A builder of injection moulding machines wants a linear take-out robot to deliver with its mid-size machines. Moulders run them round the clock, and every second that the mould waits costs output. The robot stands on the fixed platen and reaches down into the open mould. It takes the part off the moving half, turns it flat and sets it down beside the machine. It works behind the guard fence, in warm, slightly dusty halls, and is serviced by the moulder's own fitters. It should sit in the middle of the market on price.

If power or air fails, neither arm nor part may drop. The moulding machine must know for certain when the mould area is free.

| Need | Target |
|---|---|
| Volume | 400 a year |
| Load, gripper included | 20 kg, centred up to 100 mm from the gripper's mounting face |
| Strokes | along the machine's opening ≥ 600 mm; sideways ≥ 2,100 mm; vertical ≥ 1,300 mm |
| Reach below the platen's top | ≥ 800 mm |
| Turning the part | 90° in ≤ 1 s |
| Mould waiting, without gripping: 1,300 mm down, 200 mm to the part and back, 1,300 mm up | ≤ 3.5 s |
| Return to a taught point | within 0.3 mm |
| Height above platen, arm up | ≤ 3,250 mm |
| Length sideways, all positions | ≤ 3,400 mm |
| Mass | ≤ 450 kg |
| Supply | 400 V three-phase, 4.5 kW; air at 6 bar |
| Platen's top (Euromap 18) | M20 holes 220 mm behind the mould face at ±90, ±260 and ±412 mm, and 65 mm behind at ±412 mm |
| Grippers | four M8 on a 100 mm square; 6 mm pins 40 mm below and 50 mm above centre; two vacuum and four air lines, 6 mm |
| Signals | Euromap 67 |

**Design reasoning**

**What the load does**

The part hangs in front of the gripper's face, so it twists everything behind it. I allow 85 mm from the turning axis to that face, which puts 20 kg at 185 mm: 20 × 9.81 × 0.185 = 36 N m at rest. The waiting time sets the acceleration. At 5 m/s², 1.3 m takes 2 × √(1.3/5) = 1.02 s, and the wrist then has to hold 55 N m while the arm rises. At 3 m/s², 200 mm takes 0.52 s. Down, in, out and up add to 3.1 s.

**Which axis rides on which**

The sideways axis lies lowest, on a beam over the platen. A carriage on it carries a second beam that points along the machine, and a head runs on that beam with the arm. I could instead fix the arm to the end of a sliding beam. That beam would stick out behind the machine when drawn in, and its 37 kg would join the 88 kg of head, arm, wrist and load at every stroke. It stays still.

A telescopic arm would save height, but I have 3,250 mm. A single arm of 2,215 mm tops out at 2,910 mm, with one rail and one belt instead of two sets.

A second leg under the far end would stand where the moulder wants a conveyor, so the beam overhangs. With the carriage at the far end, the platen sees 150 kg × 2.18 m + 157 kg × 0.99 m + 33 kg × 2.08 m, or 5.4 kN m. Over bolt rows 824 mm apart that is about 3.3 kN for each of the two outer M20 screws.

**Keeping a long arm still**

The lower beam is a 200 × 200 × 5 mm square tube in S235. With the head run out, about 1,100 N m twists it. Over the 1,075 mm overhang that moves a lowered tool by 0.6 mm; a 120 mm tube of the same wall would give 3 mm. Six 3 mm bulkheads, 500 mm apart, keep it square under the rails. The two size 25 rails are 150 mm apart, so the same moment puts 1,100/0.15/2 = 3.7 kN on a block rated at 37 kN.

The upper beam is a box 230 mm high and 96 mm wide, of 6 mm face plate and 3 mm folded shell. Two size 15 rails lie 200 mm apart in seats milled after welding. In a hard stop with the arm down, some 1,700 N m tries to turn the head. With blocks 170 mm apart that is about 5 kN sideways on each, more than four M4 screws hold by friction. So each block also gets a hardened 6 mm pin through the head plate.

The arm is a 70 × 70 × 3 mm tube. Wrist and load, 28 kg at 5 m/s² sideways, bend it by 2.2 mm over 1.8 m. A 50 mm tube would bend by over 6 mm.

**Drives**

| Axis | Motor, reduction | Wheel | Thrust, rated / peak | Needed |
|---|---|---|---|---|
| Sideways | 1.5 kW, 5:1 | 30-tooth pinion, module 2 | 755 / 2,260 N | 750 N for 150 kg at 5 m/s² |
| Along the opening | 750 W, 7:1 | 25-tooth pinion, module 2 | 635 / 1,900 N | 264 N for 88 kg at 3 m/s² |
| Vertical | 2 kW, 4:1 | 36-tooth pulley, AT5 | 845 / 2,530 N | 579 N holding, 874 N rising |

Both horizontal axes use racks, which are as stiff at the far end as at the near one. On the arm, a 20 mm square steel rack 2 m long would add 6 kg to what is lifted. There I take a 50 mm toothed belt, fixed at both ends of the arm and looped round a pulley on the head by two idlers. The price is a loaded pulley shaft. At peak both strands pull with 2 × 2,530 N = 5.1 kN, against the gearbox's 5.5 kN. The pinions press with 2.4 and 2.0 kN on bearings for 4 and 3.2 kN. Keyless bushes clamp all three wheels without play.

Every motor has a spring-applied brake. The arm's holds 13 × 4/0.0286 = 1.8 kN, three times the weight. Absolute encoders spare the homing run, which matters with an arm stuck in a mould.

**The wrist**

The part needs two positions only, so a fourth servo gearbox at the arm's end would be weight without use. An air piston pushes a round rack across a 25-tooth shaft. An 80 mm bore gives 68 N m at 6 bar, 62 N m after friction. A 63 mm bore would give 39 N m and fail at 55. Hydraulic dampers end the swing, and check valves lock the piston when the air goes.

**Making 400 a year**

Plate, tube and folded sheet suit this number, so pedestal, beams, arm and cabinet are laser-cut or sawn steel, welded. Welding pulls them out of true, so rail strips, soles and flanges are ground or milled afterwards. Carriage plate, head plate and the wrist's housing are machined from 6061-T6. The covers on carriage, head and valve box are 2.5 mm ABS, thermoformed with 2.5° of draft. The idlers, 800 a year, are moulded in PA6-GF30 and have their treads turned true. Pinions and wrist shaft are case-hardened 16MnCr5. Rails, the two long racks, motors, gearboxes, dampers, valves and electronics are bought.

**Cables and the mould area**

The cabinet hangs on the lower beam, so the robot arrives wired. Three energy chains carry motor cables, bus and air from axis to axis. Valves and ejectors sit in a box on the arm, close to the gripper, which keeps all but one air hose out of the chains. One two-channel switch sees the arm up, another sees the carriage beside the machine; either one frees the mould area. A stop brakes the three motor axes under power, then removes torque after 0.5 s and closes the brakes. The arm is to be braked at 6 m/s², which takes √(5 × 1.5)/6 = 0.46 s at most.

**Putting it together**

The beam is dowelled and bolted to the pedestal; then come rails, carriage, upper beam and head. The arm's flange is wider than the gap between the head's two stiffening ribs, so the ribs go on after the arm has slid in. Wrist, belt, valve box, cabinet and chains follow, the remaining covers last. To change belt or idlers, the fitter runs the head out, props the arm and slides the front cover off.

**Check against the brief**

- Load: met in the planned cycle, with 62 N m for 55. An emergency stop at peak thrust on the way down would ask 2,530/59 × 20 × 0.185 = 159 N m, and the piston would give way. The vertical amplifier's stop, still at peak thrust in the model, must therefore be set to 6 m/s², which asks 20 × 15.8 × 0.185 = 58 N m but lengthens the stop from a full stroke's top speed to 5 × 1.5/(2 × 6) = 0.63 m. When the mains fail, the brake alone asks 1,820/59 × 20 × 0.185 = 114 N m, and the piston gives way. Before release, a buffer must keep up the 24 V for the 0.46 s of the gentler stop. Its size, its place in the cabinet and its signal to the controller have to be worked out; both stops are to be tested with 20 kg on the falling arm. With the part turned down, a stop along the opening at peak thrust asks 1,900/88 × 20 × 0.185 = 80 N m, more than the piston's 75, so that stop must be softened too.
- Strokes: met, with 700, 2,360 and 1,500 mm for 600, 2,100 and 1,300.
- Reach: met, 910 mm below the platen's top for 800.
- Turning: 0.75 s at the planned 120°/s; to be tested with dampers and full load.
- Mould waiting: 3.1 s of pure motion; to be tested. I estimate the first sway at 4.3 Hz, so the spare 0.4 s covers less than two swings. Ramps that don't rouse it have to be worked out.
- Taught point: to be tested. Run out and lowered with 20 kg, the tool sags by an estimated 6 to 7 mm along the machine and 4 to 5 mm down. It does so every time, so points must be taught under load.
- Height: met, 2,910 of 3,250 mm. Length: met, about 3,030 of 3,400 mm. At one end of travel the valve box passes the beam's end by 42 mm, at the other the energy chain's loop passes it by some 125 mm.
- Mass: I budgeted 350 kg; the parts as drawn add up to about 400 kg. That is inside 450 kg, to be weighed.
- Supply: air and power to be tested. Holding 55 N m takes 6 × 55/62 = 5.3 bar at the wrist, after the losses of regulator and hoses. Motors at 4.25 kW and 0.24 kW of 24 V come to 4.5 kW before losses, so the limit holds only because the cycle seldom loads all three axes at once. The controller must be set to rule that out.
- Power failure: missed while the arm falls with 20 kg, as the brake then overloads the wrist. Otherwise the brakes hold the arm, the check valves the wrist, and the gripper's valves keep their state; to be tested on each robot.
- Air failure: missed. Only the wrist has check valves. Suction cups lose their part when the ejectors stop, and so do air-closed jaws without a spring. Before release, the air regulator on the lower beam needs a tank behind it, with a check valve, a pressure switch and a hand vent, so that the part is set down before the air runs out. Its volume has to be worked out, likely some litres for two ejectors; to be tested with a part on cups and in jaws.
- Mould area free: signalled by two-channel switches; to be tested with the machine and the largest gripper. The arm's switch answers with the turning axis 340 mm above the platen; if more hangs below, its cam must be shortened.
- Platen and gripper interfaces: met, with eight holes 220 and 65 mm behind the mould face, M8 on 100 mm, pin holes 40 mm below and 50 mm above centre, and six 6 mm ports. Signals: a Euromap 67 module sits in the cabinet; the exchange is to be tested with the machine.
- Round-the-clock duty: the sideways guides carry a tenth of their rating at rest. Their life under acceleration, and that of the pulley's gearbox under the belt's constant pull, have to be worked out; belt and wrist seals are to be tested.
- Warm, dusty halls: fan and outlets have filters, the guides seals; racks and belt lie open, to be tested in dust. The cabinet's heat has to be worked out.
- Service: to be tried by a moulder's fitters.
- Price: not costed; parts and assembly must be priced against mid-market robots before release.

The model still lacks the 24 V buffer, and the air tank with its check valve, pressure switch and hand vent.

Two compromises remain. At full speed the belt's teeth bear 2.5 kN, just the drive's peak, so the vertical amplifier still needs a thrust limit at speed. And the controller can be reached only with the cabinet's door off.

design.py (build123d, millimetres) builds the pieces and their assembly, and ends with product, the parts list, where each made piece names the folder of its shop programs. Part 1 of 5:

FILE: design.py
"""Linear take-out robot for injection moulding machines, 20 kg payload."""
import math
from functools import cache

from build123d import *


RIGHT, BACK, UP = Vector(1, 0, 0), Vector(0, 1, 0), Vector(0, 0, 1)
LEFT, FRONT, DOWN = -RIGHT, -BACK, -UP
CUT = Mode.SUBTRACT


def grid(xs, ys, zs):
    """Every point that the given values make; a single number stands for one value."""
    xs, ys, zs = (v if isinstance(v, (list, tuple, range)) else [v] for v in (xs, ys, zs))
    return [(x, y, z) for x in xs for y in ys for z in zs]


def about(middle, half):
    return (middle - half, middle + half)


# ---- Standard sizes
PITCH = {3: 0.5, 4: 0.7, 5: 0.8, 6: 1, 8: 1.25, 10: 1.5, 12: 1.75}  # ISO metric coarse
CLEAR = {3: 3.4, 4: 4.5, 5: 5.5, 6: 6.6, 8: 9, 10: 11, 12: 13.5}  # ISO 273 medium
SUNK = {4: 8, 5: 9.5, 6: 11, 8: 15}  # counterbores for ISO 4762
RIVET_NUT = {3: (5.1, 9, "0.5 to 2"), 4: (6.1, 11, "0.5 to 3"), 5: (7.1, 12, "0.5 to 3"), 6: (9.1, 17.5, "3 to 6"), 8: (11.1, 20.5, "3 to 6")}  # hole, length and grip, for walls thinner than their screw
MODULE, BACKLASH, LEAD_IN = 2, 0.1, 0.6
RAIL_PITCH = 60
# Profile guides to ISO 12090: rail width, height, screw, its seat; block width, length, height, hole square, thread depth
GUIDE = {15: (15, 15, 4, 9.7, 34, 73, 24, 26, 6), 25: (23, 22, 6, 13, 48, 84, 36, 35, 8)}
LONG_BLOCK = (108, 50)  # size 25, under the carriage: length, and holes along the rail
# Servo motors: flange, pilot, hole square, screw, shaft, shaft length
MOTOR = {80: (80, 70, 63.6, 5, 16, 30), 96: (96, 80, 70.7, 6, 19, 40)}
# Planetary gearboxes, their output on taper roller bearings: body, length, nose, nose length, hole square, screw, shaft, motor flange
GEARBOX = {60: (60, 65, 38, 19, 36.8, 5, 16, 80), 80: (80, 85, 52, 36, 49.5, 6, 20, 96), 90: (90, 85, 68, 36, 56.6, 6, 22, 96)}
BUSH = {60: (32, 18), 80: (38, 20), 90: (40, 24)}  # keyless clamping bushes on their shafts: outside and length
COVER_WALL, COVER_DRAFT, COVER_EDGE = 2.5, 2.5, 6
SEAT_GRIP = 0.02  # interference of ground, bored and reamed seats
DOWEL, LARGE_DOWEL, DOWEL_LENGTH = 6, 10, 20  # ISO 2338
DOWEL_SLOT, LARGE_DOWEL_SLOT = 7, 11  # the length of the slot that takes the second of two dowels, along the line between them
DOWEL_DEPTH = DOWEL_LENGTH / 2 + 1  # of blind holes and slots
# Captive washers to DIN 6900: outside and thickness. Serrated ones lock the screws that clamp only a sheet; spring washers, drawn flat, keep small screws and those on plastic tight.
CAPTIVE = {"lock": {5: (10, 0.6), 6: (11, 0.7), 10: (18, 0.9)}, "spring": {4: (9, 0.5), 5: (10, 0.5)}}

Z_STROKE, X_STROKE, Y_STROKE, C_RANGE, RUN_OUT = (-1218, 1142), (0, 700), (-1400, 100), (0, 90), 5
Z_RANGE, X_RANGE, Y_RANGE = ((low - RUN_OUT, high + RUN_OUT) for low, high in (Z_STROKE, X_STROKE, Y_STROKE))
Z_RATIO, X_RATIO, Y_RATIO = 5, 7, 4
Z_TEETH, X_TEETH, C_TEETH = 30, 25, 25

# ---- Pedestal: origin on the floor, under the beam's middle line, half way along the foot
PEDESTAL = Pos(0, 2420, 0)
FOOT_X, FOOT_LENGTH, FOOT_T = (-190, 100), 900, 15
FOOT_HOLES = grid(-115, (-260, -90, 90, 260), 0) + grid((-115, 40), (-412, 412), 0)  # M20 into the platen's adapter, Euromap 18
WEB_T, SIDE_X, SIDE_TOP = 5, (-20, 59), 495
SIDE = [(-360, FOOT_T), (380, FOOT_T), (292, SIDE_TOP), (-1090, SIDE_TOP), (-1090, 478), (-980, 420), (-360, 190)]
SIDE_WINDOWS, SIDE_WINDOW_TOP = [(-670, -560, 445, 425), (-505, -445, 415, 408), (-300, -195, 392, 384), (-145, -80, 376, 371), (175, 270, 344, 338)], 465
BULKHEAD_Y, TAB_Z, GUSSET_Y = (-345, 0), (250, 370), (-350, 0, 350)
SEAT_X, SEAT_Y, SEAT_PLATE_T, SEAT_T = (-62, 98), (-1100, 300), 10, 9.5
HAND_HOLE_W, SEAT_HAND_HOLES, FOOT_HAND_HOLES = 54, [(-1040, -730), (-690, -385), (-305, -40), (40, 250)], [(-305, -40), (40, 330)]  # between the sides, to reach the inner welds
SOLE_X, SOLE_W, SOLE_T, SOLE_HOLES = (-42, 83), 25, 15.5, range(-1050, 251, 260)
SOLE_MIDDLE, SOLE_DOWEL = sum(SEAT_Y) / 2, 520  # one dowel in each bar, at opposite ends
SEAT_LANDS = [(x, SEAT_Y, (SEAT_T, SEAT_PLATE_T)) for x in ((SEAT_X[0], SOLE_X[0] + 15), (SOLE_X[1] - 15, SEAT_X[1]))]  # ground under the sole bars in the welded pedestal

# ---- Traverse beam: origin on its underside, at the cabinet end
BEAM_Z, BEAM_W, BEAM_WALL, BEAM_R, BEAM_LENGTH = 520, 200, 5, 12, 2860
BEAM = Pos(0, 0, BEAM_Z)
BEAM_BULKHEAD_Y, BEAM_BULKHEAD_T, BEAM_BULKHEAD_HOLE, BEAM_BULKHEAD_PLAY = range(180, BEAM_LENGTH, 500), 3, 100, 1
STRIP_W, STRIP_T = 25, 10
Z_RAIL_X, Z_RAIL_Y, Z_RAIL_LENGTH, Z_RAIL_END, Z_RAIL_SEAT = (-75, 75), 60, 2740, 20, BEAM_W + STRIP_T
Z_RAIL_HOLES = range(Z_RAIL_END, Z_RAIL_LENGTH, RAIL_PITCH)
Z_PINION_X, Z_PINION_Y = -3, -88  # on the carriage
Z_RACK_X, Z_RACK_Y, Z_RACK_LENGTH, Z_RACK_W, Z_RACK_BOLT = Z_PINION_X + MODULE * Z_TEETH / 2, 110, 2460, 24, 12.5
Z_RACK_HOLES = range(30, Z_RACK_LENGTH, 2 * RAIL_PITCH)
Z_STOP_X, Z_STOP_Y, Z_STOP_W, Z_STOP_H, Z_STOP_BASE, Z_STOP_BOLTS = -24, (30, BEAM_LENGTH - 30), 44, 36, 6, 13
Z_STOP_BASE_HOLES, Z_BUFFER, Z_BUFFER_Z = (-34, 60), (30, 47, 8), 20
Z_TRAY_Y, Z_TRAY_HOLES, Z_TRAY_BOLT_Z, TRAY_T = (760, 2800), range(820, 2800, 380), 126, 2
EARTH_POINT, REGULATOR_AT = (-BEAM_W / 2, 22, 172), (-BEAM_W / 2, 720, BEAM_W / 2)
ZONE_CAM, ZONE_CAM_X, ZONE_CAM_Y = (12, 6), 10, (340, 1800)  # lies under the zone switch while the arm is beside the moulding machine

# ---- Cabinet: origin under its back wall, at the beam's end
CABINET_GAP, CABINET_Z = 55, 35
CABINET = BEAM * Pos(-BEAM_W / 2 - CABINET_GAP, 0, CABINET_Z)
CABINET_OUTLINE = [(-415, 130), (-385, 0), (-25, 0), (0, 25), (0, 310), (-45, 350), (-145, 350), (-270, 435), (-415, 313)]
CABINET_Y, CABINET_T, END_WALL_T, END_COVER_POST, CABINET_LIP = (30, 650), 1.5, 2, 25, 22
HANGER_Y, HANGER_D, PEG = (72, 608), 25, (10.7, 8)
CABINET_BOLTS, CABINET_PEGS = grid(0, HANGER_Y, 140), grid(0, HANGER_Y, 55)  # it is hung on two pegs, and screwed where the door gives a straight way
PANEL_Y, PANEL_Z, PANEL_T, PANEL_STUD_Y, PANEL_STUD_Z, CABINET_RAIL = (82, 598), (32, 292), 6, (91, 589), (150, 280), (52, 4)
END_COVER_SCREWS = [(x, z) for x in (-313, -105) for z in (42, 275)]
VENT_W, VENT_PITCH, VENTS = 7, 14.5, [((-92, -24), 246, 4), ((-92, -24), 36, 13), ((-190, -118), 28, 10)]
LOCK_Y, LOCK_FROM_EDGE, LUG_T = (60, 620), 42, 4
LOCK_NECK, LOCK_THREAD, DOOR_SEAL = 20, 14, (10, 4, 1.2)  # the seal's width, thickness, and how far the door presses it in
TETHER_WALL, TETHER_DOOR = (-330, 200), (140, 240)
DOOR_PIN, DOOR_PIN_X = (8, 10), -403
FAN_AT, FAN_HOLES = (-105, 130), 52.5
CABINET_EARTH = (0, 42, 45)
WALL_EARTHS, DOOR_EARTH, OUTLETS = [(-380, 165), (-380, 255), (-150, 200)], (540, 240), VENTS[:2]
ENTRY_AT, GLANDS_AT, SWITCH_AT, PENDANT_AT = (-190, 100), [(-325, 115), (-325, 190)], (-230, 270), (-215, 185)
# What hangs on the panel: width, height, depth, its places along the cabinet and its level
UNITS = {"amplifier": (60, 220, 185, (130, 194, 258), 168), "controller": (56, 190, 150, (320,), 168), "supply": (56, 125, 125, (380,), 212), "contactor": (46, 70, 95, (380,), 84),
         "relay": (46, 100, 112, (435,), 226), "interface": (46, 100, 112, (435,), 97), "area relay": (24, 100, 112, (474,), 226), "earth bar": (16, 100, 30, (474,), 97),
         "filter": (46, 190, 85, (513,), 168), "resistor": (30, 200, 60, (560,), 168)}
UNIT_EAR, EAR_REACH = 2.5, 8

# ---- Carriage: origin on the guide blocks, in their middle
CARRIAGE_Y, CARRIAGE_Z = 1468, BEAM_Z + Z_RAIL_SEAT + GUIDE[25][6]
CARRIAGE = Pos(0, CARRIAGE_Y, CARRIAGE_Z)
CARRIAGE_W, CARRIAGE_LENGTH, CARRIAGE_T, CARRIAGE_SUNK, Z_BLOCK_Y = 200, 292, 28, 10, (-106, 106)
Z_DOG_T, Z_DOG_H, Z_DOG_Y, Z_DOG_BOLTS = 22, 32, (-135, 135), 10
ROOT_W, ROOT_Y, ROOT_T, ROOT_BOLTS = 200, (-40, 110), 19.5, grid((-72, 0, 72), (-26, 96), 0)
ROOT_DOWELS, ROOT_WINDOW, ZONE_SWITCH_Y = [(-36, -26, 0), (36, 96, 0)], ((0, 35), 120, 56), 128
PINION_W, PINION_LIFT, Z_MOTOR_LENGTH = 24, 1, 185
HOOD = [(-315, 202), (-285, 184), (-118, 119), (-118, -40), (122, -40), (122, 248), (0, 384), (-70, 424), (-315, 296)]
HOOD_BEVELS, HOOD_BEVEL_DEPTH, HOOD_SEAM = [6, 6, 6, 6, 6, 12, 16, 34, 22], 34, 40
HOOD_GILLS, GILL = [(8, 197), (8, 80)], (104, 14, 4)
HOOD_GROOVE, HOOD_GROOVE_LENGTH, HOOD_GROOVE_ANGLE = (-88, 299), 180, 20
HOOD_STRAPS, SEAM_STRAP, SEAM_SCREW = [(2, 12), (2, 80), (7, 252)], (12, 36, 3), 11  # which side of the outline, and how far along it

# ---- Demoulding beam: origin level with its rails' seats, half way up, over the traverse beam's middle. The head shares it.
BOOM_Y, BOOM_X, BOOM_W, BOOM_H, FACE_T, SHELL_T, BOOM_END_T = -13, (-100, 1145), 95, 230, 6, 3, 6
FACE_FRONT, X_SEAT_X, X_SEAT_R = -1, 112, 10  # both seats are milled in the welded beam, and each rail lies against its shoulder
FACE_BACK = FACE_FRONT + FACE_T
BOOM_Z = CARRIAGE_T + ROOT_T + BOOM_H / 2
BOOM, BOOM_FOOT = CARRIAGE * Pos(0, BOOM_Y, BOOM_Z), (0, -BOOM_Y, CARRIAGE_T - BOOM_Z)
WINDOW_X, WINDOW_PITCH, WINDOW_W, WINDOW_SILL, WINDOW_TOPS = 430, 132, 86, -66, [(-46, -12), (0, 26), (37, 50), (56, 62), (65, 66)]
BOOM_RIB_X, DIAPHRAGM_X, DIAPHRAGM_WINDOW = 803, ROOT_W / 2 - BOOM_END_T, ((50, -38), 70, 64)  # root plate and diaphragm stand on the foot's two edges
BOOM_SLOT = (255, -70, 170, 26)
X_RAIL_X, X_RAIL_Z, X_RAIL_LENGTH, X_RAIL_END = 125, (-100, 100), 1020, 48
X_RAIL_HOLES = range(X_RAIL_END, X_RAIL_LENGTH, RAIL_PITCH)
X_RACK_X, X_RACK_Y, X_RACK_LENGTH, X_RACK_W, X_RACK_BOLT = 276, 71, 830, 20, 10.5
X_RACK_HOLES = range(25, X_RACK_LENGTH, 130)
X_RACK_SEAT = BOOM_H / 2 - 0.5  # ground in the welded beam
SPARE_THREADS = grid(815, FACE_FRONT, (-74, 74)) + grid(1121, FACE_FRONT, (-56, 56))  # closed by button screws
X_STOP_X, X_STOP_W, X_STOP_H, X_STOP_BOLTS, SMALL_BUFFER = (155, 1072), 40, 20, 11, (20, 35, 6)
X_TRAY_X, X_TRAY_HOLES, X_TRAY_BOLT_Z = (130, 1010), range(170, 1010, 200), -98
HOOD_FRONT_POST, HOOD_FRONT_POSTS = 135, [(-80, -80), (80, -80), (80, 40), (-80, 0)]
HOOD_REAR_POST, HOOD_REAR_POSTS = 70, [(-70, -70), (80, -70), (20, 80)]
Z_BRACKET_BOLTS, BRACKET_T = grid(BOOM_X[0], (35, 75), 28), 3

# ---- Head
PLATE_T, PLATE_BACK = 15, -GUIDE[15][6]
PLATE_FRONT = PLATE_BACK - PLATE_T
HEAD_PLATE = [(165, -125), (395, -125), (395, 335), (370, 335), (370, 367), (278, 367), (262, 340), (200, 340), (85, 290), (85, 172), (165, 80)]
ARM_X, X_BLOCK_X, Y_BLOCK_Z = 333, (190, 360), (-40, 290)
X_DOG_X, X_DOG_W, X_DOG_BOLTS, X_BUFFER_Y = (215, 312), 20, (240, 272), -13
Y_DOG_X, Y_DOG_Z, Y_DOG, Y_DOG_BOLTS = 293, (-105, 350), (22, 36, 30), 7
HEAD_RIB, HEAD_RIB_X, HEAD_RIB_Z, HEAD_RIB_BOLTS = (12, 60), (289, 385), (-78, 312), range(-64, 287, 50)  # on both sides of the arm, from one vertical block to the other
X_PINION_X, X_PINION_Y, X_MOTOR_LENGTH = 322, X_RACK_Y - MODULE * X_TEETH / 2, 135
X_PINION_W, X_PINION_LIFT = 22, 3  # it runs clear of the beam's coated top
SHELF_Z, SHELF_T, SHELF_W, SHELF_BACK, SHELF_BOLTS, SHELF_REAR_BOLTS = 146, 18, 84, 100, (-20, 0, 20), grid((-22, 22), 93, 0)
BELT_PITCH, BELT_W, BELT_BACK, BELT_TOOTH, BELT_TIP, BELT_FLANK, BELT_Y = 5, 50, 1.5, 1.2, 2.5, 25, -89  # AT5 to ISO 17396
PULLEY_AT, PULLEY_TEETH, PULLEY_D, PULLEY_W, Y_MOTOR_LENGTH = (140, 206), 36, 56, 54, 175
BUSH_SUNK = 12
IDLER_X, IDLER_Z, IDLER_D, IDLER_FLANGE, IDLER_W, IDLER_RIBS, IDLER_WALL = 234.5, about(PULLEY_AT[1], 60), 84, 92, 56, 12, 3
IDLER_BEARING, WHEEL_BACK = (20, 42, 12), BELT_Y + PULLEY_W / 2  # 6004
PIN_SPIGOT, PIN_COLLAR, PIN_NECK = 7, 36, (26, 3)
IDLER_SEAT, IDLER_JOURNAL = IDLER_BEARING[1] - 0.16, IDLER_BEARING[0] + 0.01  # a press fit that outlasts the polyamide's swelling, and k5
Y_BRACKET_X, Y_BRACKET_T, Y_BRACKET_BOLTS = 267, 5, grid(286, PLATE_BACK, (303, 325))
SWITCH_HOLE = (357, 50)
HEAD_COVER = [(15, 231), (150, 86), (150, -159), (405, -159), (405, 363), (260, 351), (15, 293)]
HEAD_BEVELS, HEAD_BEVEL_DEPTH, HEAD_SEAM, HEAD_CHANNEL, HEAD_REAR_SILL = [8, 6, 6, 4, 10, 10, 22], 30, 22, (262, 374), 152
HEAD_CAP, HEAD_CAP_Y = [(52, 275), (396, 275), (386, 379), (76, 379)], (-72, 128)
HEAD_GILLS, HEAD_STRAPS = [(255, 42), (255, 162)], [(3, 16)]
HEAD_FRONT_POST, HEAD_FRONT_POSTS, HEAD_SIDE_POSTS = 85, [(125, 272), (190, 66), (190, -60)], [(HEAD_RIB_X[1], z) for z in (-40, 300)]
HEAD_REAR_POST, HEAD_REAR_POSTS = 266, [(102, 272), (270, 188), (372, 230)]

# ---- Arm: origin in the middle of its lower end
ARM_W, ARM_WALL, ARM_R, ARM_LENGTH, ARM_STRIP, ARM_Z = 70, 3, 6, 2215, 6, -339
ARM_Y = PLATE_FRONT - GUIDE[25][6] - ARM_STRIP - ARM_W / 2
ARM, ARM_HALF = BOOM * Pos(ARM_X, ARM_Y, ARM_Z), ARM_W / 2
Y_RAIL_Z, Y_RAIL_LENGTH, Y_RAIL_END = 110, 2020, 20
Y_RAIL_HOLES = range(Y_RAIL_END, Y_RAIL_LENGTH, RAIL_PITCH)
FLANGE, FLANGE_BOLTS = (104, 80, 9.5), grid((-44, 44), (-25, 25), 0)
FLANGE_DOWELS = grid((-44, 44), -6, 0)  # off the middle, so that the wrist goes on one way only
ANCHOR, ANCHOR_Z, ANCHOR_Y = (20, 78, 65), (46.5, 2176.5), BELT_Y - ARM_Y
ANCHOR_BOLTS, CLAMP_BOLTS, CLAMP_T, CLAMP_LEDGE, Y_BUFFER_AT = grid(0, -15, (-20, 12)), grid(0, (-32, 32), (-20, 20)), 10.8, 1.2, (-8, 23)
TENSIONER_SLEEVE, STRAP = (22, 2), (5, 30, 60)  # the wide bore lets the lower anchor be jacked through 10 mm
ANCHOR_SLEEVE, ANCHOR_SUNK, HOSE_TIES = 20, 8, grid(0, -ARM_HALF, (372, 756))
JACK_AT, JACK_LUG = (-43, ANCHOR_Y, 101), ((-7, 8), (-14, 8), 12)  # the jack pushes on the belt's middle line
CAM_AT, CAM = (24, ARM_HALF, 260), (10, 8, 280)  # faces the arm switch through the top 250 mm of the stroke
BOX_X, BOX_Y, BOX_Z, BOX_BACK_T = (-170, 41), (-158, -18), (772, 1290), 2
BOX_CHAMFER, BOX_SLOT, BOX_GILLS, BOX_SCREWS = ((14, 26), (34, 46)), (980, 150, 24), (923, 864), grid(0, -25, (840, 1144))
BOX_BACK_BOLTS, ARM_BRACKET_X, ARM_BRACKET_BOLTS = grid(18, -ARM_HALF, (800, 960, 1120, 1265)), -67, grid(-15, -ARM_HALF, (1205, 1227))
BOARD, BOARD_AT, BOARD_HOLES, BOARD_POST = (120, 90, 1.6), (-95, 1085), grid((-55, 55), (-40, 40), 0), 10
BOARD_R, BUS_PLUG_X, VALVE_PLUG_X, SENSOR_PLUGS_Y = 2, -16, -27, (-27, -9, 9, 27)  # on the board
VALVES, VALVES_AT, EJECTOR, EJECTORS_AT = (60, 100, 70), (-97, 960), (22, 70, 55), [(-135, 850), (-105, 850)]
HOSE_COVER_Z, HOSE_COVER_DEPTH, HOSE_COVER_T, HOSE_COVER_BOLT_Y = (520, 770), 28, 1.5, -21
EXTENSION_Z, EXTENSION_H = (356, 438), 80
HOSE_COVER_SCREWS = grid(0, HOSE_COVER_BOLT_Y, [z + EXTENSION_H / 2 for z in (*EXTENSION_Z, HOSE_COVER_Z[0], HOSE_COVER_Z[1] - EXTENSION_H)])
PORT_X, PORT_Z, PORT_REACH, PORT_BOLTS = (-125, 125), (195, 325), 75, grid(0, -ARM_HALF, (245, 305))
PORTS, SENSOR_PLUG_AT, SOCKET, SOCKET_AT = grid(range(10, 111, 20), -92, 0), (110, -62), (84, 58, 44), (-76, 275)
PORT_SLOT = ((-18, -66), 56, 20)  # for the wrist's hoses and leads

# ---- Wrist: origin on the swivel axis
HOUSING_X, HOUSING_W, HOUSING_Z, HOUSING_LIP = (-74, 56), 80, (-38, 90), 10
WRIST = ARM * Pos(0, 0, -FLANGE[2] - HOUSING_Z[1])
WRIST_BEARING, GEAR_ROOM, SHAFT_END = (35, 62, 14), 56, 42  # 6007
WRIST_SEAT, WRIST_JOURNAL = WRIST_BEARING[1] - SEAT_GRIP, WRIST_BEARING[0] + SEAT_GRIP  # N7 and m5
ROD_D, ROD_X, ROD_GAPS, ROD_SPIGOT = 25, (-133, 12), range(-8, 2), (16, 4)
ROD_Z = MODULE * C_TEETH / 2 - MODULE + ROD_D / 2
# The 80 bore lifts with 62 Nm. 20 kg, centred up to 100 mm from the tool face, asks 36 Nm, and 55 Nm while the arm rises with 5 m/s2.
BARREL_D, BARREL_BORE, BARREL_LENGTH, BARREL_FLOOR, GLAND_T, PISTON_W, TIE_HALF = 112, 80, 74, 9, 12, 16, 33
PISTON_GAP, GLAND_GAP, GLAND_PILOT = 0.2, 0.08, (36, 3)  # a side, with room for the anodising; the rack guides the piston
BARREL_PORT, GLAND_PORT = 20, 21
BARREL_LEAD = (0.7, 2)  # width and length of the O-rings' lead-in, to ISO 3601-2
PISTON_SUNK = 5  # leaves the piston's screw one diameter of grip
CHEEK_T, CHEEK_HALF, CHEEK_REACH, HUB_BOLT, CHEEK_BOLT = 20, 30, 70, 10, 18
TOOL_PLATE, TOOL_SQUARE, TOOL_PINS = (15, 130, 160), 50, (-40, 50)
# A damper meets its cheek with 1.5 kN from the piston, and takes 28 J with the full load
DAMPER_D, DAMPER_Y, DAMPER_ARM, DAMPER_SET_BACK = 20, 55, 52, 14
DAMPER_BLOCK, DAMPER_BOLT, DAMPER_DOWEL, DAMPER_SLOT_DEPTH = (105, 30, 28), 16, 30, DOWEL_DEPTH

# ---- Energy chains: pitch, height and width of a link
WIDE_LINK, SLIM_LINK, LINK_SWING, LINK_FOOT, END_LINK_HOLES = (63, 60, 100), (56, 44, 90), (-2.5, 33), 3, 25


class Chain:
    """An energy chain. It leaves its fixed pin along the plane's x for `out` links, turns toward the plane's y in `turns` hinges and runs `back` links home."""

    def __init__(self, axis, link, frame, pin, heading, toward, out, turns, back, on, to):
        self.axis, self.link, self.pin, self.out, self.turns, self.on, self.to = axis, link, pin, out, turns, on, to
        self.count = out + turns - 1 + back
        self.span = link[0] / math.tan(math.pi / turns / 2)
        self.end = Vector(pin) + heading * (out - back - 0.5) * link[0] + toward * self.span  # middle of the moving end link
        self.start = Vector(pin) - heading * link[0] / 2  # middle of the fixed end link
        self.places = [frame * Plane(pin, x_dir=heading, z_dir=heading.cross(toward)).location * Pos(-link[0], 0, 0)]
        for k in range(self.count + 1):
            self.places.append(self.places[-1] * Pos(link[0], 0, 0) * Rot(0, 0, self.bend(k)))
        self.bodies = [f"{axis} link {k + 1}" for k in range(self.count)]

    def bend(self, hinge, rolled=0):
        """A hinge's angle when the loop has rolled on by so many whole or half links. Half way, it bends a little tighter to keep its span."""
        k, full = hinge - self.out - rolled, 180 / self.turns
        if rolled % 1 == 0:
            return full * (0 <= k < self.turns)
        for _ in range(8):
            first = 90 - full * (self.turns - 1) / 2
            full *= sum(self.link[0] * math.sin(math.radians(first + n * full)) for n in range(self.turns)) / self.span
        return first if k in (-0.5, self.turns - 0.5) else full * (0 < k < self.turns - 1)


Z_CHAIN = Chain("Z", WIDE_LINK, BEAM, (-160, 1540, 88), BACK, UP, 11, 9, 10, "frame", "carriage")
X_CHAIN = Chain("X", SLIM_LINK, BOOM, (676, 148, -91), RIGHT, UP, 1, 6, 7, "carriage", "head")
Y_CHAIN = Chain("Y", SLIM_LINK, BOOM, (216, 66, 345), UP, FRONT, 14, 7, 4, "head", "arm")
WIDE_SEAT, SLIM_SEAT = WIDE_LINK[1] / 2 + LINK_FOOT, SLIM_LINK[1] / 2 + LINK_FOOT
Z_CHAIN_START, Z_CHAIN_END = Z_CHAIN.start + DOWN * WIDE_SEAT, Z_CHAIN.end + BEAM.position - BOOM.position + UP * WIDE_SEAT  # where trays and brackets meet the end links
X_CHAIN_START, X_CHAIN_END = X_CHAIN.start + DOWN * SLIM_SEAT, X_CHAIN.end + UP * SLIM_SEAT
Y_CHAIN_START, Y_CHAIN_END = Y_CHAIN.start + BACK * SLIM_SEAT, Y_CHAIN.end + BOOM.position - ARM.position + FRONT * SLIM_SEAT


# ---- Features, for use inside BuildPart


def facing(point, way, x_dir=None):
    """A place whose z points that way."""
    return Plane(point, x_dir=x_dir or (BACK if abs(Vector(way).X) > 0.5 else RIGHT), z_dir=way).location


def moved(points, by):
    return [Vector(p) + Vector(by) for p in points]


def either_side(point, way, half):
    return [Vector(point) + way * s for s in (-half, half)]


def at_y(points, y):
    return [(x, y, z) for x, z in points]


def slab(x, y, z, mode=Mode.ADD):
    with Locations((min(x), min(y), min(z))):
        Box(abs(x[1] - x[0]), abs(y[1] - y[0]), abs(z[1] - z[0]), align=Align.MIN, mode=mode)


def boss(points, way, d, length, mode=Mode.ADD):
    with Locations(*(facing(p, way) for p in points)):
        Cylinder(d / 2, length, align=(Align.CENTER, Align.CENTER, Align.MIN), mode=mode)


def drill(points, way, d, depth):
    boss(points, way, d, depth, CUT)


def counterbore(points, way, screw, depth, seat):
    drill(points, way, CLEAR[screw], depth)
    drill(points, way, SUNK[screw], seat)


def rivet_holes(points, way, screw, depth):
    drill(points, way, RIVET_NUT[screw][0], depth)


def seat_bore(points, way, d, depth):
    """A bore for a pilot or a bearing, with its lead-in."""
    drill(points, way, d, depth)
    with Locations(*(facing(p, way) for p in points)):
        Cone(d / 2 + LEAD_IN, d / 2, LEAD_IN, align=(Align.CENTER, Align.CENTER, Align.MIN), mode=CUT)


def pointed(points, way, d, depth):
    """A blind hole that ends in the drill's point."""
    tip = d / 2 * math.tan(math.radians(20))
    drill(points, way, d, depth)
    with Locations(*(facing(p, way) for p in moved(points, way * depth))):
        Cone(d / 2, 0, tip, align=(Align.CENTER, Align.CENTER, Align.MIN), mode=CUT)


def tap(points, way, d, depth):
    """A blind thread, with three pitches of core hole under it."""
    pointed(points, way, round((d - PITCH[d]) * 10 + 0.01) / 10, depth + 3 * PITCH[d])
    drill(points, way, d, depth)


def dowel_seats(points, way, d):
    """Reamed blind holes that grip half of a dowel's length."""
    pointed(points, way, d - SEAT_GRIP, DOWEL_DEPTH)


def outline(plane, points, radius=0):
    with BuildSketch(plane) as sketch:
        Polygon(*points, align=None)
        if radius:
            fillet(sketch.vertices(), radius)
    return sketch.sketch


def rounded(plane, middle, w, h, radius):
    with BuildSketch(plane) as sketch:
        with Locations(middle):
            RectangleRounded(w, h, radius) if 2 * radius < min(w, h) else SlotOverall(max(w, h), min(w, h), rotation=90 * (h > w))
    return sketch.sketch


def dowel_slot(dowels, z, d, length):
    """For the second of two upright dowels, in the face at z; it points at the first."""
    (x0, y0, _), (x1, y1, _) = dowels
    with BuildSketch(Plane.XY.offset(z)) as sketch:
        with Locations((x1, y1)):
            SlotOverall(length, d, rotation=math.degrees(math.atan2(y1 - y0, x1 - x0)))
    return sketch.sketch


def across(y):
    """The upright plane at y, with x to the right and z up."""
    return Plane.XZ.offset(-y)


def spin(profile, mode=Mode.ADD):
    """Turns a profile of (radius, z) about z."""
    revolve(outline(Plane.XZ, profile), Axis.Z, mode=mode)


def inset(points, gaps, closed=True):
    """The polygon or line with each side moved to its left by its gap."""
    points = [Vector(p) for p in points]
    sides = [(b - a).normalized() for a, b in zip(points, points[1:] + points[:closed])]
    gaps = gaps if isinstance(gaps, list) else [gaps] * len(sides)
    out = []
    for k, p in enumerate(points):
        if closed or 0 < k < len(sides):
            p += (sides[k] * gaps[k - 1] - sides[k - 1] * gaps[k]) / sides[k - 1].cross(sides[k]).Z
        else:
            p += UP.cross(sides[k - bool(k)]) * gaps[0]
        out.append((p.X, p.Y))
    return out


def folded(plane, points, t):
    """The section of a folded sheet that lies left of the line, with an inside radius of one thickness."""
    other = inset(points, t, closed=False)
    with BuildSketch(plane) as sketch:
        Polygon(*points, *other[::-1], align=None)
        for a, b, c, mate in zip(points, points[1:], points[2:], other[1:]):
            left = (Vector(b) - Vector(a)).cross(Vector(c) - Vector(b)).Z > 0
            for corner, radius in ((b, t * (1 + left)), (mate, t * (2 - left))):
                fillet(sketch.vertices().sort_by_distance(corner)[0], radius)
    return sketch.sketch


def gear(teeth):
    """Involute spur teeth of 20 degrees, one of them on +x."""
    pitch, angle = MODULE * teeth / 2, math.radians(20)
    base, tip, root = pitch * math.cos(angle), pitch + MODULE, pitch - 1.25 * MODULE
    start = pitch - 0.85 * MODULE

    def flank(r):
        roll = math.acos(min(base / r, 1))
        return (math.pi * MODULE - 2 * BACKLASH) / (4 * pitch) + math.tan(angle) - angle - math.tan(roll) + roll

    rows = [(root, flank(start) + 0.36 * MODULE / root), (root + 0.12 * MODULE, flank(start) + 0.1 * MODULE / root), (start, flank(start)), (pitch, flank(pitch)), (tip, flank(tip))]
    with BuildSketch() as sketch:
        with BuildLine():
            for k in range(teeth):
                turn = 2 * math.pi * k / teeth
                spots = [(r, turn - a) for r, a in rows] + [(tip, turn)] + [(r, turn + a) for r, a in rows[::-1]] + [(root, turn + math.pi / teeth), (root, turn + 2 * math.pi / teeth - rows[0][1])]
                spots = [(r * math.cos(a), r * math.sin(a)) for r, a in spots]
                for i in range(0, 12, 2):
                    ThreePointArc(*spots[i:i + 3])
        make_face()
    return sketch.sketch


def rack_gap(x):
    """The gap between two rack teeth that point to +y from a pitch line on y = 0."""
    half, slope = math.pi * MODULE / 4 + BACKLASH / 2, math.tan(math.radians(20))
    return [(x + s * (half + y * slope), y) for s, y in ((-1, MODULE), (-1, -1.25 * MODULE), (1, -1.25 * MODULE), (1, MODULE))]


def hexagon(plane, flats):
    with BuildSketch(plane) as sketch:
        RegularPolygon(flats / 2, 6, major_radius=False)
    return sketch.sketch


def crowned(points, rim, crown, bevels, bevel_depth, planes=(), draft=COVER_DRAFT, less=0, beyond=16):
    """The outside of a formed cover: an upright outline at y = rim, drawn with draft to y = crown and bevelled there. It runs on past the rim, as its tool does."""
    way, lean = math.copysign(1, crown - rim), math.tan(math.radians(draft))
    depth = abs(crown - rim)
    rows = [(-beyond, -beyond * lean), (depth - bevel_depth, (depth - bevel_depth) * lean), (depth, [depth * lean + b for b in bevels])]
    rings = [at_y(inset(points, gaps), rim + way * h) for h, gaps in rows]
    sides = [[a[k - 1], a[k], b[k], b[k - 1]] for a, b in zip(rings, rings[1:]) for k in range(len(points))]
    with BuildPart() as part:
        add(Solid(Shell([Face(Wire.make_polygon(corners)) for corners in (rings[0], rings[-1], *sides)])).fix())
        for plane in planes:
            split(bisect_by=plane, keep=Keep.BOTTOM)
        if less:
            offset(amount=-less, kind=Kind.INTERSECTION)
        fillet([edge for edge in part.edges() if (edge.center().Y - rim) * way > less + 1 - beyond], COVER_EDGE - less)
    return part.part


def inside(body):
    with BuildPart() as part:
        add(body)
        offset(amount=-COVER_WALL, kind=Kind.INTERSECTION)
    return part.part


def gill(x, y, z, length, more):
    """The spindle that leaves a lens-shaped hollow in a front face at y."""
    _, width, depth = GILL
    thick = (width * width / 4 + depth * depth) / (2 * depth)
    sweep = (length * length / 4 + depth * depth) / (2 * depth)
    end = math.sqrt((sweep + more) ** 2 - (sweep - thick) ** 2)
    with BuildPart() as part:
        with BuildSketch(Plane((x, y + depth - thick, z), x_dir=RIGHT, z_dir=BACK)):
            with BuildLine():
                ThreePointArc((-end, 0), (0, thick + more), (end, 0))
                Line((end, 0), (-end, 0))
            make_face()
        revolve(axis=Axis((x, y + depth - thick, z), RIGHT))
    return part.part


def groove(x, y, z, length, angle, more):
    """The rod with round ends that leaves a slanted groove in a front face at y."""
    _, width, depth = GILL
    thick = (width * width / 4 + depth * depth) / (2 * depth)
    plane = Plane((x, y + depth - thick, z), x_dir=RIGHT.rotate(Axis.Y, -angle), z_dir=BACK)
    with BuildPart() as part:
        with BuildSketch(plane):
            SlotCenterToCenter(length, 2 * (thick + more))
            split(bisect_by=Plane.XZ)
        revolve(axis=Axis(plane.origin, plane.x_dir))
    return part.part


def seam_places(points, seam, straps):
    """Places on the seam between two shells, with z out of the wall and y across the seam."""
    places = []
    for side, run in straps:
        a, b = (Vector(p) for p in at_y([points[side], points[(side + 1) % len(points)]], seam))
        way = (b - a).normalized()
        places.append(Plane(a + way * run, x_dir=-way, z_dir=BACK.cross(way)).location)
    return places


def seam_screws(places, way):
    """Where the straps' screws bear on the shell that lies that way."""
    sunk = (SEAM_SCREW - CAPTIVE["spring"][4][0] / 2) * math.tan(math.radians(COVER_DRAFT))
    return [Pos(way * SEAM_SCREW) * place * Pos(0, 0, -sunk) for place in places]


def seam_holes(places, way):
    for screw in seam_screws(places, way):
        drill([screw.position], -Plane(screw).z_dir, CLEAR[4], 2 * COVER_WALL)


def shell_of(bodies, x=(-999, 999), y=(-999, 999), z=(-999, 2999)):
    """The wall between a cover's outside and its tool, trimmed to a box."""
    add(bodies[0])
    add(bodies[1], mode=CUT)
    slab(x, y, z, Mode.INTERSECT)


# ---- Covers: thermoformed ABS, trimmed on the router. Each *_bodies gives the outside and the tool.

HOOD_FRONT = BOOM_Y + FACE_FRONT - HOOD_FRONT_POST - COVER_WALL
HOOD_REAR = BOOM_Y + BOOM_W + HOOD_REAR_POST + COVER_WALL
HEAD_FRONT = PLATE_FRONT - HEAD_FRONT_POST - COVER_WALL
HEAD_REAR = PLATE_BACK + HEAD_REAR_POST + COVER_WALL
END_COVER_WALL = 0.75 * 3  # a shallow draw from 3 mm sheet
END_COVER_DEPTH = END_COVER_POST + END_COVER_WALL
TRIM_R = 8
HOOD_SEAMS, HEAD_SEAMS = seam_places(HOOD, HOOD_SEAM, HOOD_STRAPS), seam_places(HEAD_CAP, HEAD_SEAM, HEAD_STRAPS)
# Openings as (x, z) middles and sizes. Notches run from the rim to the given y.
HOOD_NOTCH = ((110, 125), 90, 316)
HOOD_NOTCH_Y = (BOOM_Y - 5, BOOM_Y + BOOM_W + 5)
HOOD_CHAIN_WINDOW = ((Z_CHAIN_END.X, BOOM_Z + Z_CHAIN_END.Z - WIDE_SEAT + 2), WIDE_LINK[2] + 12, WIDE_LINK[1] + 12)
HEAD_NOTCH, HEAD_NOTCH_Y = ((260, 0), 360, BOOM_H + 10), PLATE_BACK
HEAD_CHAIN_NOTCH = (((Y_CHAIN.start.X, HEAD_CAP[2][1]), SLIM_LINK[2] + 14, 40), Y_CHAIN.start.Y + SLIM_LINK[1] / 2 + 7)
BOX_MIDDLE, BOX_OUTLINE = sum(BOX_X) / 2, [(BOX_X[0], BOX_Z[0]), (BOX_X[1], BOX_Z[0]), (BOX_X[1], BOX_Z[1]), (BOX_X[0], BOX_Z[1])]
BOX_WINDOW = ((BOX_MIDDLE, BOX_SLOT[0]), *BOX_SLOT[1:])
BOX_NOTCHES = [(((-2, BOX_Z[1]), ARM_W + 6, 40), -ARM_HALF - 3), (((Y_CHAIN_END.X + 1, BOX_Z[1]), SLIM_LINK[2] + 7, 40), Y_CHAIN_END.Y - 4), (((-2, BOX_Z[0]), ARM_W + 8, 40), -ARM_HALF - 30)]
ENTRY_WINDOW, ENTRY_PORTS = (ENTRY_AT, 108, 54), {62: [*GLANDS_AT, SWITCH_AT], 44: [PENDANT_AT]}


def notch(window, y0, y1):
    extrude(rounded(across(y0), *window, TRIM_R), abs(y1 - y0), dir=(0, y1 - y0, 0), mode=CUT)


@cache
def hood_bodies(crown):
    outside = crowned(HOOD, HOOD_SEAM, crown, HOOD_BEVELS, HOOD_BEVEL_DEPTH)
    if crown > HOOD_SEAM:
        return outside, inside(outside)
    return [body - [*(gill(x, crown, z, GILL[0], more) for x, z in HOOD_GILLS), groove(*at_y([HOOD_GROOVE], crown)[0], HOOD_GROOVE_LENGTH, HOOD_GROOVE_ANGLE, more)]
            for body, more in ((outside, 0), (inside(outside), COVER_WALL))]


def make_hood_front():
    with BuildPart() as part:
        shell_of(hood_bodies(HOOD_FRONT), y=(HOOD_FRONT - 1, HOOD_SEAM - 0.5), z=(0, 999))
        notch(HOOD_NOTCH, HOOD_SEAM, HOOD_NOTCH_Y[0])
        drill(moved(at_y(HOOD_FRONT_POSTS, HOOD_FRONT), UP * BOOM_Z), BACK, CLEAR[5], COVER_WALL)
        seam_holes(HOOD_SEAMS, FRONT)
    return part.part


def make_hood_rear():
    with BuildPart() as part:
        shell_of(hood_bodies(HOOD_REAR), y=(HOOD_SEAM + 0.5, HOOD_REAR + 1), z=(0, 999))
        notch(HOOD_NOTCH, HOOD_SEAM, HOOD_NOTCH_Y[1])
        notch(HOOD_CHAIN_WINDOW, HOOD_REAR, HOOD_REAR - 45)
        drill(moved(at_y(HOOD_REAR_POSTS, HOOD_REAR), UP * BOOM_Z), FRONT, CLEAR[5], COVER_WALL)
        seam_holes(HOOD_SEAMS, BACK)
    return part.part


@cache
def head_bodies(crown):
    main = crowned(HEAD_COVER, HEAD_SEAM, crown, HEAD_BEVELS, HEAD_BEVEL_DEPTH)
    cap = crowned(HEAD_CAP, HEAD_SEAM, HEAD_CAP_Y[crown > HEAD_SEAM], [8, 8, 22, 10], 16)
    bodies = main + cap, inside(main) + inside(cap)
    return bodies if crown > HEAD_SEAM else [body - [gill(x, crown, z, GILL[0], more) for x, z in HEAD_GILLS] for body, more in zip(bodies, (0, COVER_WALL))]


def make_head_front():
    with BuildPart() as part:
        shell_of(head_bodies(HEAD_FRONT), x=(0, HEAD_CHANNEL[0]), y=(HEAD_FRONT - 1, HEAD_SEAM - 0.5))
        notch(HEAD_NOTCH, HEAD_SEAM, HEAD_NOTCH_Y)
        drill(at_y(HEAD_FRONT_POSTS, HEAD_FRONT), BACK, CLEAR[5], COVER_WALL)
        seam_holes(HEAD_SEAMS, FRONT)
    return part.part


def make_head_side():
    with BuildPart() as part:
        shell_of(head_bodies(HEAD_FRONT), x=(HEAD_CHANNEL[1], 999), y=(HEAD_FRONT - 1, HEAD_SEAM - 0.5))
        notch(HEAD_NOTCH, HEAD_SEAM, HEAD_NOTCH_Y)
        drill(at_y(HEAD_SIDE_POSTS, HEAD_FRONT), BACK, CLEAR[5], COVER_WALL)
    return part.part


def make_head_rear():
    with BuildPart() as part:
        shell_of(head_bodies(HEAD_REAR), y=(HEAD_SEAM + 0.5, HEAD_REAR + 1), z=(HEAD_REAR_SILL, 999))
        notch(HEAD_CHAIN_NOTCH[0], HEAD_SEAM, HEAD_CHAIN_NOTCH[1])
        drill(at_y(HEAD_REAR_POSTS, HEAD_REAR), FRONT, CLEAR[5], COVER_WALL)
        seam_holes(HEAD_SEAMS, BACK)
    return part.part


def make_seam_strap():
    """Lies inside across a seam, and keeps the two shells flush.."""
    w, length, t = SEAM_STRAP
    top = -round(COVER_WALL + length / 2 * math.tan(math.radians(COVER_DRAFT)), 1)
    with BuildPart() as part:
        extrude(rounded(Plane.XY.offset(top), (0, 0), w, length, 2), -t)
        drill(grid(0, about(0, SEAM_SCREW), top), DOWN, 4, t)
    return part.part


@cache
def box_bodies():
    (low, low_depth), (high, _) = BOX_CHAMFER
    planes = []
    for x, way in ((BOX_X[0], 1), (BOX_X[1], -1)):
        a, b, c = Vector(x + way * low, BOX_Y[0], BOX_Z[0]), Vector(x + way * high, BOX_Y[0], BOX_Z[1]), Vector(x, BOX_Y[0] + low_depth, BOX_Z[0])
        planes.append(Plane(a, z_dir=(b - a).cross(c - a) * way))
    outside = crowned(BOX_OUTLINE, BOX_Y[1], BOX_Y[0], [4, 0, 8, 0], 10, planes)
    return [body - [gill(BOX_MIDDLE, BOX_Y[0], z, 124, more) for z in BOX_GILLS] for body, more in ((outside, 0), (inside(outside), COVER_WALL))]


def make_box_cover():
    with BuildPart() as part:
        shell_of(box_bodies(), y=(BOX_Y[0] - 1, BOX_Y[1]))
        for window, y in BOX_NOTCHES:
            notch(window, BOX_Y[1], y)
        notch(BOX_WINDOW, BOX_Y[0], BOX_Y[0] + 6)
        drill(moved(BOX_SCREWS, RIGHT * BOX_X[0]), RIGHT, CLEAR[4], BOX_X[1] - BOX_X[0])
    return part.part


@cache
def end_cover_bodies(way):
    return [crowned(CABINET_OUTLINE, 0, way * END_COVER_DEPTH, [9] * len(CABINET_OUTLINE), 17, draft=2, less=less, beyond=40) for less in (0, END_COVER_WALL)]


def vent_slots(columns, y, way, depth):
    slots = [((sum(x) / 2, z + k * VENT_PITCH), x[1] - x[0], VENT_W) for x, z, count in columns for k in range(count)]
    extrude([rounded(across(y), *slot, VENT_W).face() for slot in slots], depth, dir=way, mode=CUT)


def make_vent_cover():
    with BuildPart() as part:
        shell_of(end_cover_bodies(-1), y=(-END_COVER_DEPTH - 1, -0.5))
        vent_slots(VENTS, -END_COVER_DEPTH, BACK, 4)
        drill(at_y(END_COVER_SCREWS, -END_COVER_DEPTH), BACK, CLEAR[5], COVER_WALL)
    return part.part


def make_entry_cover():
    with BuildPart() as part:
        shell_of(end_cover_bodies(1), y=(0.5, END_COVER_DEPTH + 1))
        notch(ENTRY_WINDOW, END_COVER_DEPTH, END_COVER_DEPTH - 4)
        vent_slots(OUTLETS, END_COVER_DEPTH, FRONT, 4)
        for d, points in ENTRY_PORTS.items():
            drill(at_y(points, END_COVER_DEPTH), FRONT, d, COVER_WALL)
        drill(at_y(END_COVER_SCREWS, END_COVER_DEPTH), FRONT, CLEAR[5], COVER_WALL)
    return part.part


# ---- Pedestal: laser-cut plate, arc welded

BULKHEAD_W = SIDE_X[1] - SIDE_X[0] - WEB_T
SOLE_DOWELS = [(x, y, 0) for x, y in zip(SOLE_X, about(SOLE_MIDDLE, SOLE_DOWEL))]


def hand_holes(spans, t):
    for y0, y1 in spans:
        extrude(rounded(Plane.XY, ((sum(SIDE_X) + WEB_T) / 2, (y0 + y1) / 2), HAND_HOLE_W, y1 - y0, 20), t, mode=CUT)


def make_foot_plate():
    with BuildPart() as part:
        extrude(rounded(Plane.XY, (sum(FOOT_X) / 2, 0), FOOT_X[1] - FOOT_X[0], FOOT_LENGTH, 6), FOOT_T)
        drill(FOOT_HOLES, UP, 22, FOOT_T)
        hand_holes(FOOT_HAND_HOLES, FOOT_T)
    return part.part


def make_pedestal_side():
    with BuildPart() as part:
        extrude(outline(Plane.YZ, SIDE), WEB_T, dir=RIGHT)
        for y0, y1, z0, z1 in SIDE_WINDOWS:
            extrude(outline(Plane.YZ, [(y0, z0), (y1, z1), (y1, SIDE_WINDOW_TOP), (y0, SIDE_WINDOW_TOP)], 4), WEB_T, dir=RIGHT, mode=CUT)
        for y in BULKHEAD_Y:
            slab((0, WEB_T), about(y, WEB_T / 2 + 0.15), (TAB_Z[0] - 0.15, TAB_Z[1] + 0.15), CUT)
    return part.part


def make_bulkhead():
    with BuildPart() as part:
        slab((0, BULKHEAD_W), about(0, WEB_T / 2), (FOOT_T, SIDE_TOP))
        slab((1 - WEB_T, BULKHEAD_W + WEB_T - 1), about(0, WEB_T / 2), TAB_Z)
    return part.part


def closing_plate(a, b):
    """Length and place of a plate that closes the pedestal between its sides, along the edge a to b."""
    a, b = (Vector(SIDE_X[0] + WEB_T, *p) for p in (a, b))
    way = (b - a).normalized()
    return (b - a).length - 16, Plane(a + way * 8 + RIGHT.cross(way) * 5, x_dir=RIGHT, z_dir=RIGHT.cross(way)).location


def make_back_plate():
    with BuildPart() as part:
        slab((0, BULKHEAD_W), (0, round(closing_plate(*SIDE[1:3])[0])), (0, WEB_T))
    return part.part


def make_belly_plate():
    with BuildPart() as part:
        slab((0, BULKHEAD_W), (0, round(closing_plate(*SIDE[5:7])[0])), (0, WEB_T))
    return part.part

def make_gusset():
    with BuildPart() as part:
        extrude(outline(across(-WEB_T / 2), [(0, 10), (0, 88), (-8, 88), (-164, 6), (-164, 0), (-10, 0)]), WEB_T, dir=BACK)
    return part.part


def seat_slot():
    return dowel_slot(SOLE_DOWELS, SEAT_T, LARGE_DOWEL, LARGE_DOWEL_SLOT)


def make_seat_plate():
    with BuildPart() as part:
        slab(SEAT_X, SEAT_Y, (0, SEAT_PLATE_T))
        for land in SEAT_LANDS:
            slab(*land, CUT)
        drill(grid(SOLE_X, SOLE_HOLES, 0), UP, CLEAR[12], SEAT_T)
        drill(SOLE_DOWELS[:1], UP, LARGE_DOWEL, SEAT_T)
        extrude(seat_slot(), SEAT_T, dir=DOWN, mode=CUT)
        hand_holes(SEAT_HAND_HOLES, SEAT_PLATE_T)
    return part.part


# ---- Traverse beam: square tube with welded strips

Z_RACK_BOLT_X = Z_RACK_X + Z_RACK_BOLT
Z_STOP_BOLT_GRID = grid(about(0, Z_STOP_BOLTS), about(0, Z_STOP_BOLTS), 0)
Z_STOPS = grid(Z_STOP_X, Z_STOP_Y, BEAM_W)
REGULATOR_BOLTS, Z_TRAY_BOLTS = either_side(REGULATOR_AT, UP, 72), grid(-BEAM_W / 2, Z_TRAY_HOLES, Z_TRAY_BOLT_Z)
Z_STOP_NUTS = [p for stop in Z_STOPS for p in moved(Z_STOP_BOLT_GRID + grid(Z_STOP_BASE_HOLES, 0, 0), stop)]
BEAM_BULKHEADS = [(y, FRONT if y < BEAM_LENGTH / 2 else BACK) for y in sorted(BEAM_BULKHEAD_Y, key=lambda y: abs(y - BEAM_LENGTH / 2))]  # from the nearer end, the innermost first


def make_traverse_beam():
    half = BEAM_W / 2
    with BuildPart() as part:
        extrude(rounded(across(0), (0, half), BEAM_W, BEAM_W, BEAM_R), BEAM_LENGTH, dir=BACK)
        extrude(rounded(across(0), (0, half), BEAM_W - 2 * BEAM_WALL, BEAM_W - 2 * BEAM_WALL, BEAM_R - BEAM_WALL), BEAM_LENGTH, dir=BACK, mode=CUT)
        rivet_holes(Z_STOP_NUTS, DOWN, 6, BEAM_WALL)
        rivet_holes(Z_TRAY_BOLTS + REGULATOR_BOLTS, RIGHT, 6, BEAM_WALL)
    return part.part


def make_beam_cap():
    with BuildPart() as part:
        side = BEAM_W - 2 * BEAM_WALL
        extrude(rounded(across(0), (0, BEAM_W / 2), side, side, BEAM_R), WEB_T, dir=BACK)  # the open corners vent the tube
    return part.part


def make_beam_bulkhead():
    """Keeps the tube square under the rails. It stands on the tube's floor, and is welded to all four walls through the open end, with a long-necked torch."""
    side, face = BEAM_W - 2 * BEAM_WALL - BEAM_BULKHEAD_PLAY, -BEAM_BULKHEAD_T / 2
    with BuildPart() as part:
        extrude(rounded(across(face), (0, side / 2), side, side, BEAM_R), BEAM_BULKHEAD_T, dir=BACK)
        drill([(0, face, side / 2)], BACK, BEAM_BULKHEAD_HOLE, BEAM_BULKHEAD_T)
    return part.part


def make_sole_bar():
    with BuildPart() as part:
        slab(about(0, SOLE_W / 2), [y - SOLE_MIDDLE for y in SEAT_Y], (0, SOLE_T))
        drill(grid(0, [y - SOLE_MIDDLE for y in SOLE_HOLES], 0), UP, 12, SOLE_T)
        drill([(0, -SOLE_DOWEL, 0)], UP, LARGE_DOWEL - SEAT_GRIP, SOLE_T)
    return part.part


def make_zone_cam():
    with BuildPart() as part:
        slab(about(0, ZONE_CAM[0] / 2), ZONE_CAM_Y, (0, ZONE_CAM[1]))
    return part.part


def make_rail_strip():
    with BuildPart() as part:
        slab(about(0, STRIP_W / 2), (0, Z_RAIL_LENGTH), (0, STRIP_T))
        drill(grid(0, Z_RAIL_HOLES, STRIP_T), DOWN, 6, STRIP_T)
    return part.part


def make_rack_strip():
    with BuildPart() as part:
        slab(about(0, STRIP_W / 2), (0, Z_RACK_LENGTH), (0, STRIP_T))
        drill(grid(0, Z_RACK_HOLES, STRIP_T), DOWN, 6, STRIP_T)
    return part.part


def make_stop_base():
    with BuildPart() as part:
        extrude(rounded(Plane.XY, (sum(Z_STOP_BASE_HOLES) / 2, 0), 118, 52, 3), Z_STOP_BASE)
        drill(Z_STOP_BOLT_GRID + grid(Z_STOP_BASE_HOLES, 0, 0), UP, CLEAR[6], Z_STOP_BASE)
        with Locations(*grid(Z_STOP_BASE_HOLES, 0, Z_STOP_BASE)):
            CounterSinkHole(CLEAR[6] / 2, 6.8, counter_sink_angle=90)
    return part.part


def make_traverse_stop():
    with BuildPart() as part:
        slab(about(0, Z_STOP_W / 2), about(0, Z_STOP_W / 2), (0, Z_STOP_H))
        counterbore(moved(Z_STOP_BOLT_GRID, UP * Z_STOP_H), DOWN, 6, Z_STOP_H, 8)
        tap([(0, Z_STOP_W / 2, Z_BUFFER_Z)], FRONT, Z_BUFFER[2], 16)
    return part.part


def make_traverse_tray():
    floor, wall = Z_CHAIN_START.Z - TRAY_T, -BEAM_W / 2
    with BuildPart() as part:
        extrude(folded(across(Z_TRAY_Y[0]), [(wall - 116, floor + 46), (wall - 116, floor), (wall, floor), (wall, Z_TRAY_BOLT_Z + 12)], TRAY_T), Z_TRAY_Y[1] - Z_TRAY_Y[0], dir=BACK)
        drill(Z_TRAY_BOLTS, LEFT, CLEAR[6], TRAY_T)
        drill(either_side(Z_CHAIN_START, RIGHT, END_LINK_HOLES), DOWN, CLEAR[6], TRAY_T)
    return part.part


# ---- Cabinet: folded sheet, welded to two end walls

DOOR_FOOT, FLOOR_FRONT, FLOOR_BACK, BACK_FOOT, BACK_TOP, SHOULDER, VALLEY, RIDGE, DOOR_KNEE = CABINET_OUTLINE
DOOR_SLOPE = (Vector(DOOR_KNEE) - Vector(RIDGE)).normalized()
DOOR_NORMAL = Vector(DOOR_SLOPE.Y, 0, -DOOR_SLOPE.X)
LOCKS = [Vector(DOOR_KNEE[0], y, DOOR_KNEE[1]) - Vector(DOOR_SLOPE.X, 0, DOOR_SLOPE.Y) * LOCK_FROM_EDGE for y in LOCK_Y]
CABINET_LENGTH, BACK_SEAM = CABINET_Y[1] - CABINET_Y[0], (0, BACK_TOP[1] - CABINET_LIP)
RAIL_FACE = -CABINET_T - CABINET_RAIL[1]
PANEL_X, PANEL_STUDS = RAIL_FACE - PANEL_T, grid(RAIL_FACE, PANEL_STUD_Y, PANEL_STUD_Z)
UNIT_BOLTS = [p for w, h, d, ys, z in UNITS.values() for p in grid(PANEL_X, ys, about(z, h / 2 + EAR_REACH))]
FAN_BOLTS = grid(about(FAN_AT[0], FAN_HOLES), 0, about(FAN_AT[1], FAN_HOLES))
ENTRY_BOLTS, DOOR_PINS = grid(about(ENTRY_AT[0], 43), 0, ENTRY_AT[1]), grid(DOOR_PIN_X, LOCK_Y, DOOR_FOOT[1])


def on_slope(run):
    return tuple(Vector(RIDGE) + DOOR_SLOPE * run)[:2]


def make_cabinet_floor():
    with BuildPart() as part:
        section = folded(across(CABINET_Y[0]), [(DOOR_FOOT[0] + CABINET_LIP, DOOR_FOOT[1]), DOOR_FOOT, FLOOR_FRONT, FLOOR_BACK, BACK_FOOT, BACK_SEAM], CABINET_T)
        extrude(section, CABINET_LENGTH, dir=BACK)
        drill(CABINET_BOLTS + CABINET_PEGS, LEFT, CLEAR[10], CABINET_T)
    return part.part


def make_cabinet_roof():
    with BuildPart() as part:
        extrude(folded(across(CABINET_Y[0]), [BACK_SEAM, BACK_TOP, SHOULDER, VALLEY, RIDGE, on_slope(14)], CABINET_T), CABINET_LENGTH, dir=BACK)
    return part.part


def make_cabinet_door():
    with BuildPart() as part:
        extrude(folded(across(CABINET_Y[0] + 0.5), [on_slope(14.5), DOOR_KNEE, DOOR_FOOT, (DOOR_FOOT[0] + CABINET_LIP, DOOR_FOOT[1])], CABINET_T), CABINET_LENGTH - 1, dir=BACK)
        drill(LOCKS, -DOOR_NORMAL, CLEAR[8], CABINET_T)
        drill(DOOR_PINS, UP, DOOR_PIN[0] + 3, CABINET_T)  # its lower edge hangs on two pins
    return part.part


def make_fan_wall():
    with BuildPart() as part:
        extrude(outline(across(0), CABINET_OUTLINE, 2 * CABINET_T), END_WALL_T, dir=BACK)
        rivet_holes(at_y(END_COVER_SCREWS, 0), BACK, 5, END_WALL_T)
        drill(at_y([FAN_AT], 0), BACK, 112, END_WALL_T)
        drill(FAN_BOLTS, BACK, CLEAR[4], END_WALL_T)
    return part.part


def make_entry_wall():
    with BuildPart() as part:
        extrude(outline(across(0), CABINET_OUTLINE, 2 * CABINET_T), END_WALL_T, dir=BACK)
        rivet_holes(at_y(END_COVER_SCREWS, 0) + ENTRY_BOLTS, BACK, 5, END_WALL_T)
        vent_slots(OUTLETS, 0, BACK, END_WALL_T)  # the fan's air leaves here
        drill(at_y(GLANDS_AT, 0), BACK, 40.4, END_WALL_T)  # M40 glands
        drill(at_y([SWITCH_AT], 0), BACK, 22.4, END_WALL_T)  # 22 mm operator to IEC 60947-5-1
        drill(at_y([PENDANT_AT], 0), BACK, 25.4, END_WALL_T)  # M25 socket
        extrude(rounded(across(0), ENTRY_AT, 72, 34, 4), END_WALL_T, dir=BACK, mode=CUT)
    return part.part


def make_lock_lug():
    with BuildPart() as part:
        slab((-20, 20), (CABINET_Y[0] - LOCK_Y[0], 18), (-LUG_T, 0))
        rivet_holes([(0, 0, 0)], DOWN, 8, LUG_T)
    return part.part


def make_cabinet_rail():
    """Backs the cabinet's wall at peg and screw, and carries the panel's studs.."""
    w, t = CABINET_RAIL
    with BuildPart() as part:
        extrude(rounded(Plane.YZ.offset(RAIL_FACE), (0, sum(PANEL_Z) / 2), w, PANEL_Z[1] - PANEL_Z[0], 4), t)
        drill(grid(RAIL_FACE, 0, (CABINET_BOLTS[0][2], CABINET_PEGS[0][2])), RIGHT, CLEAR[10], t)
    return part.part
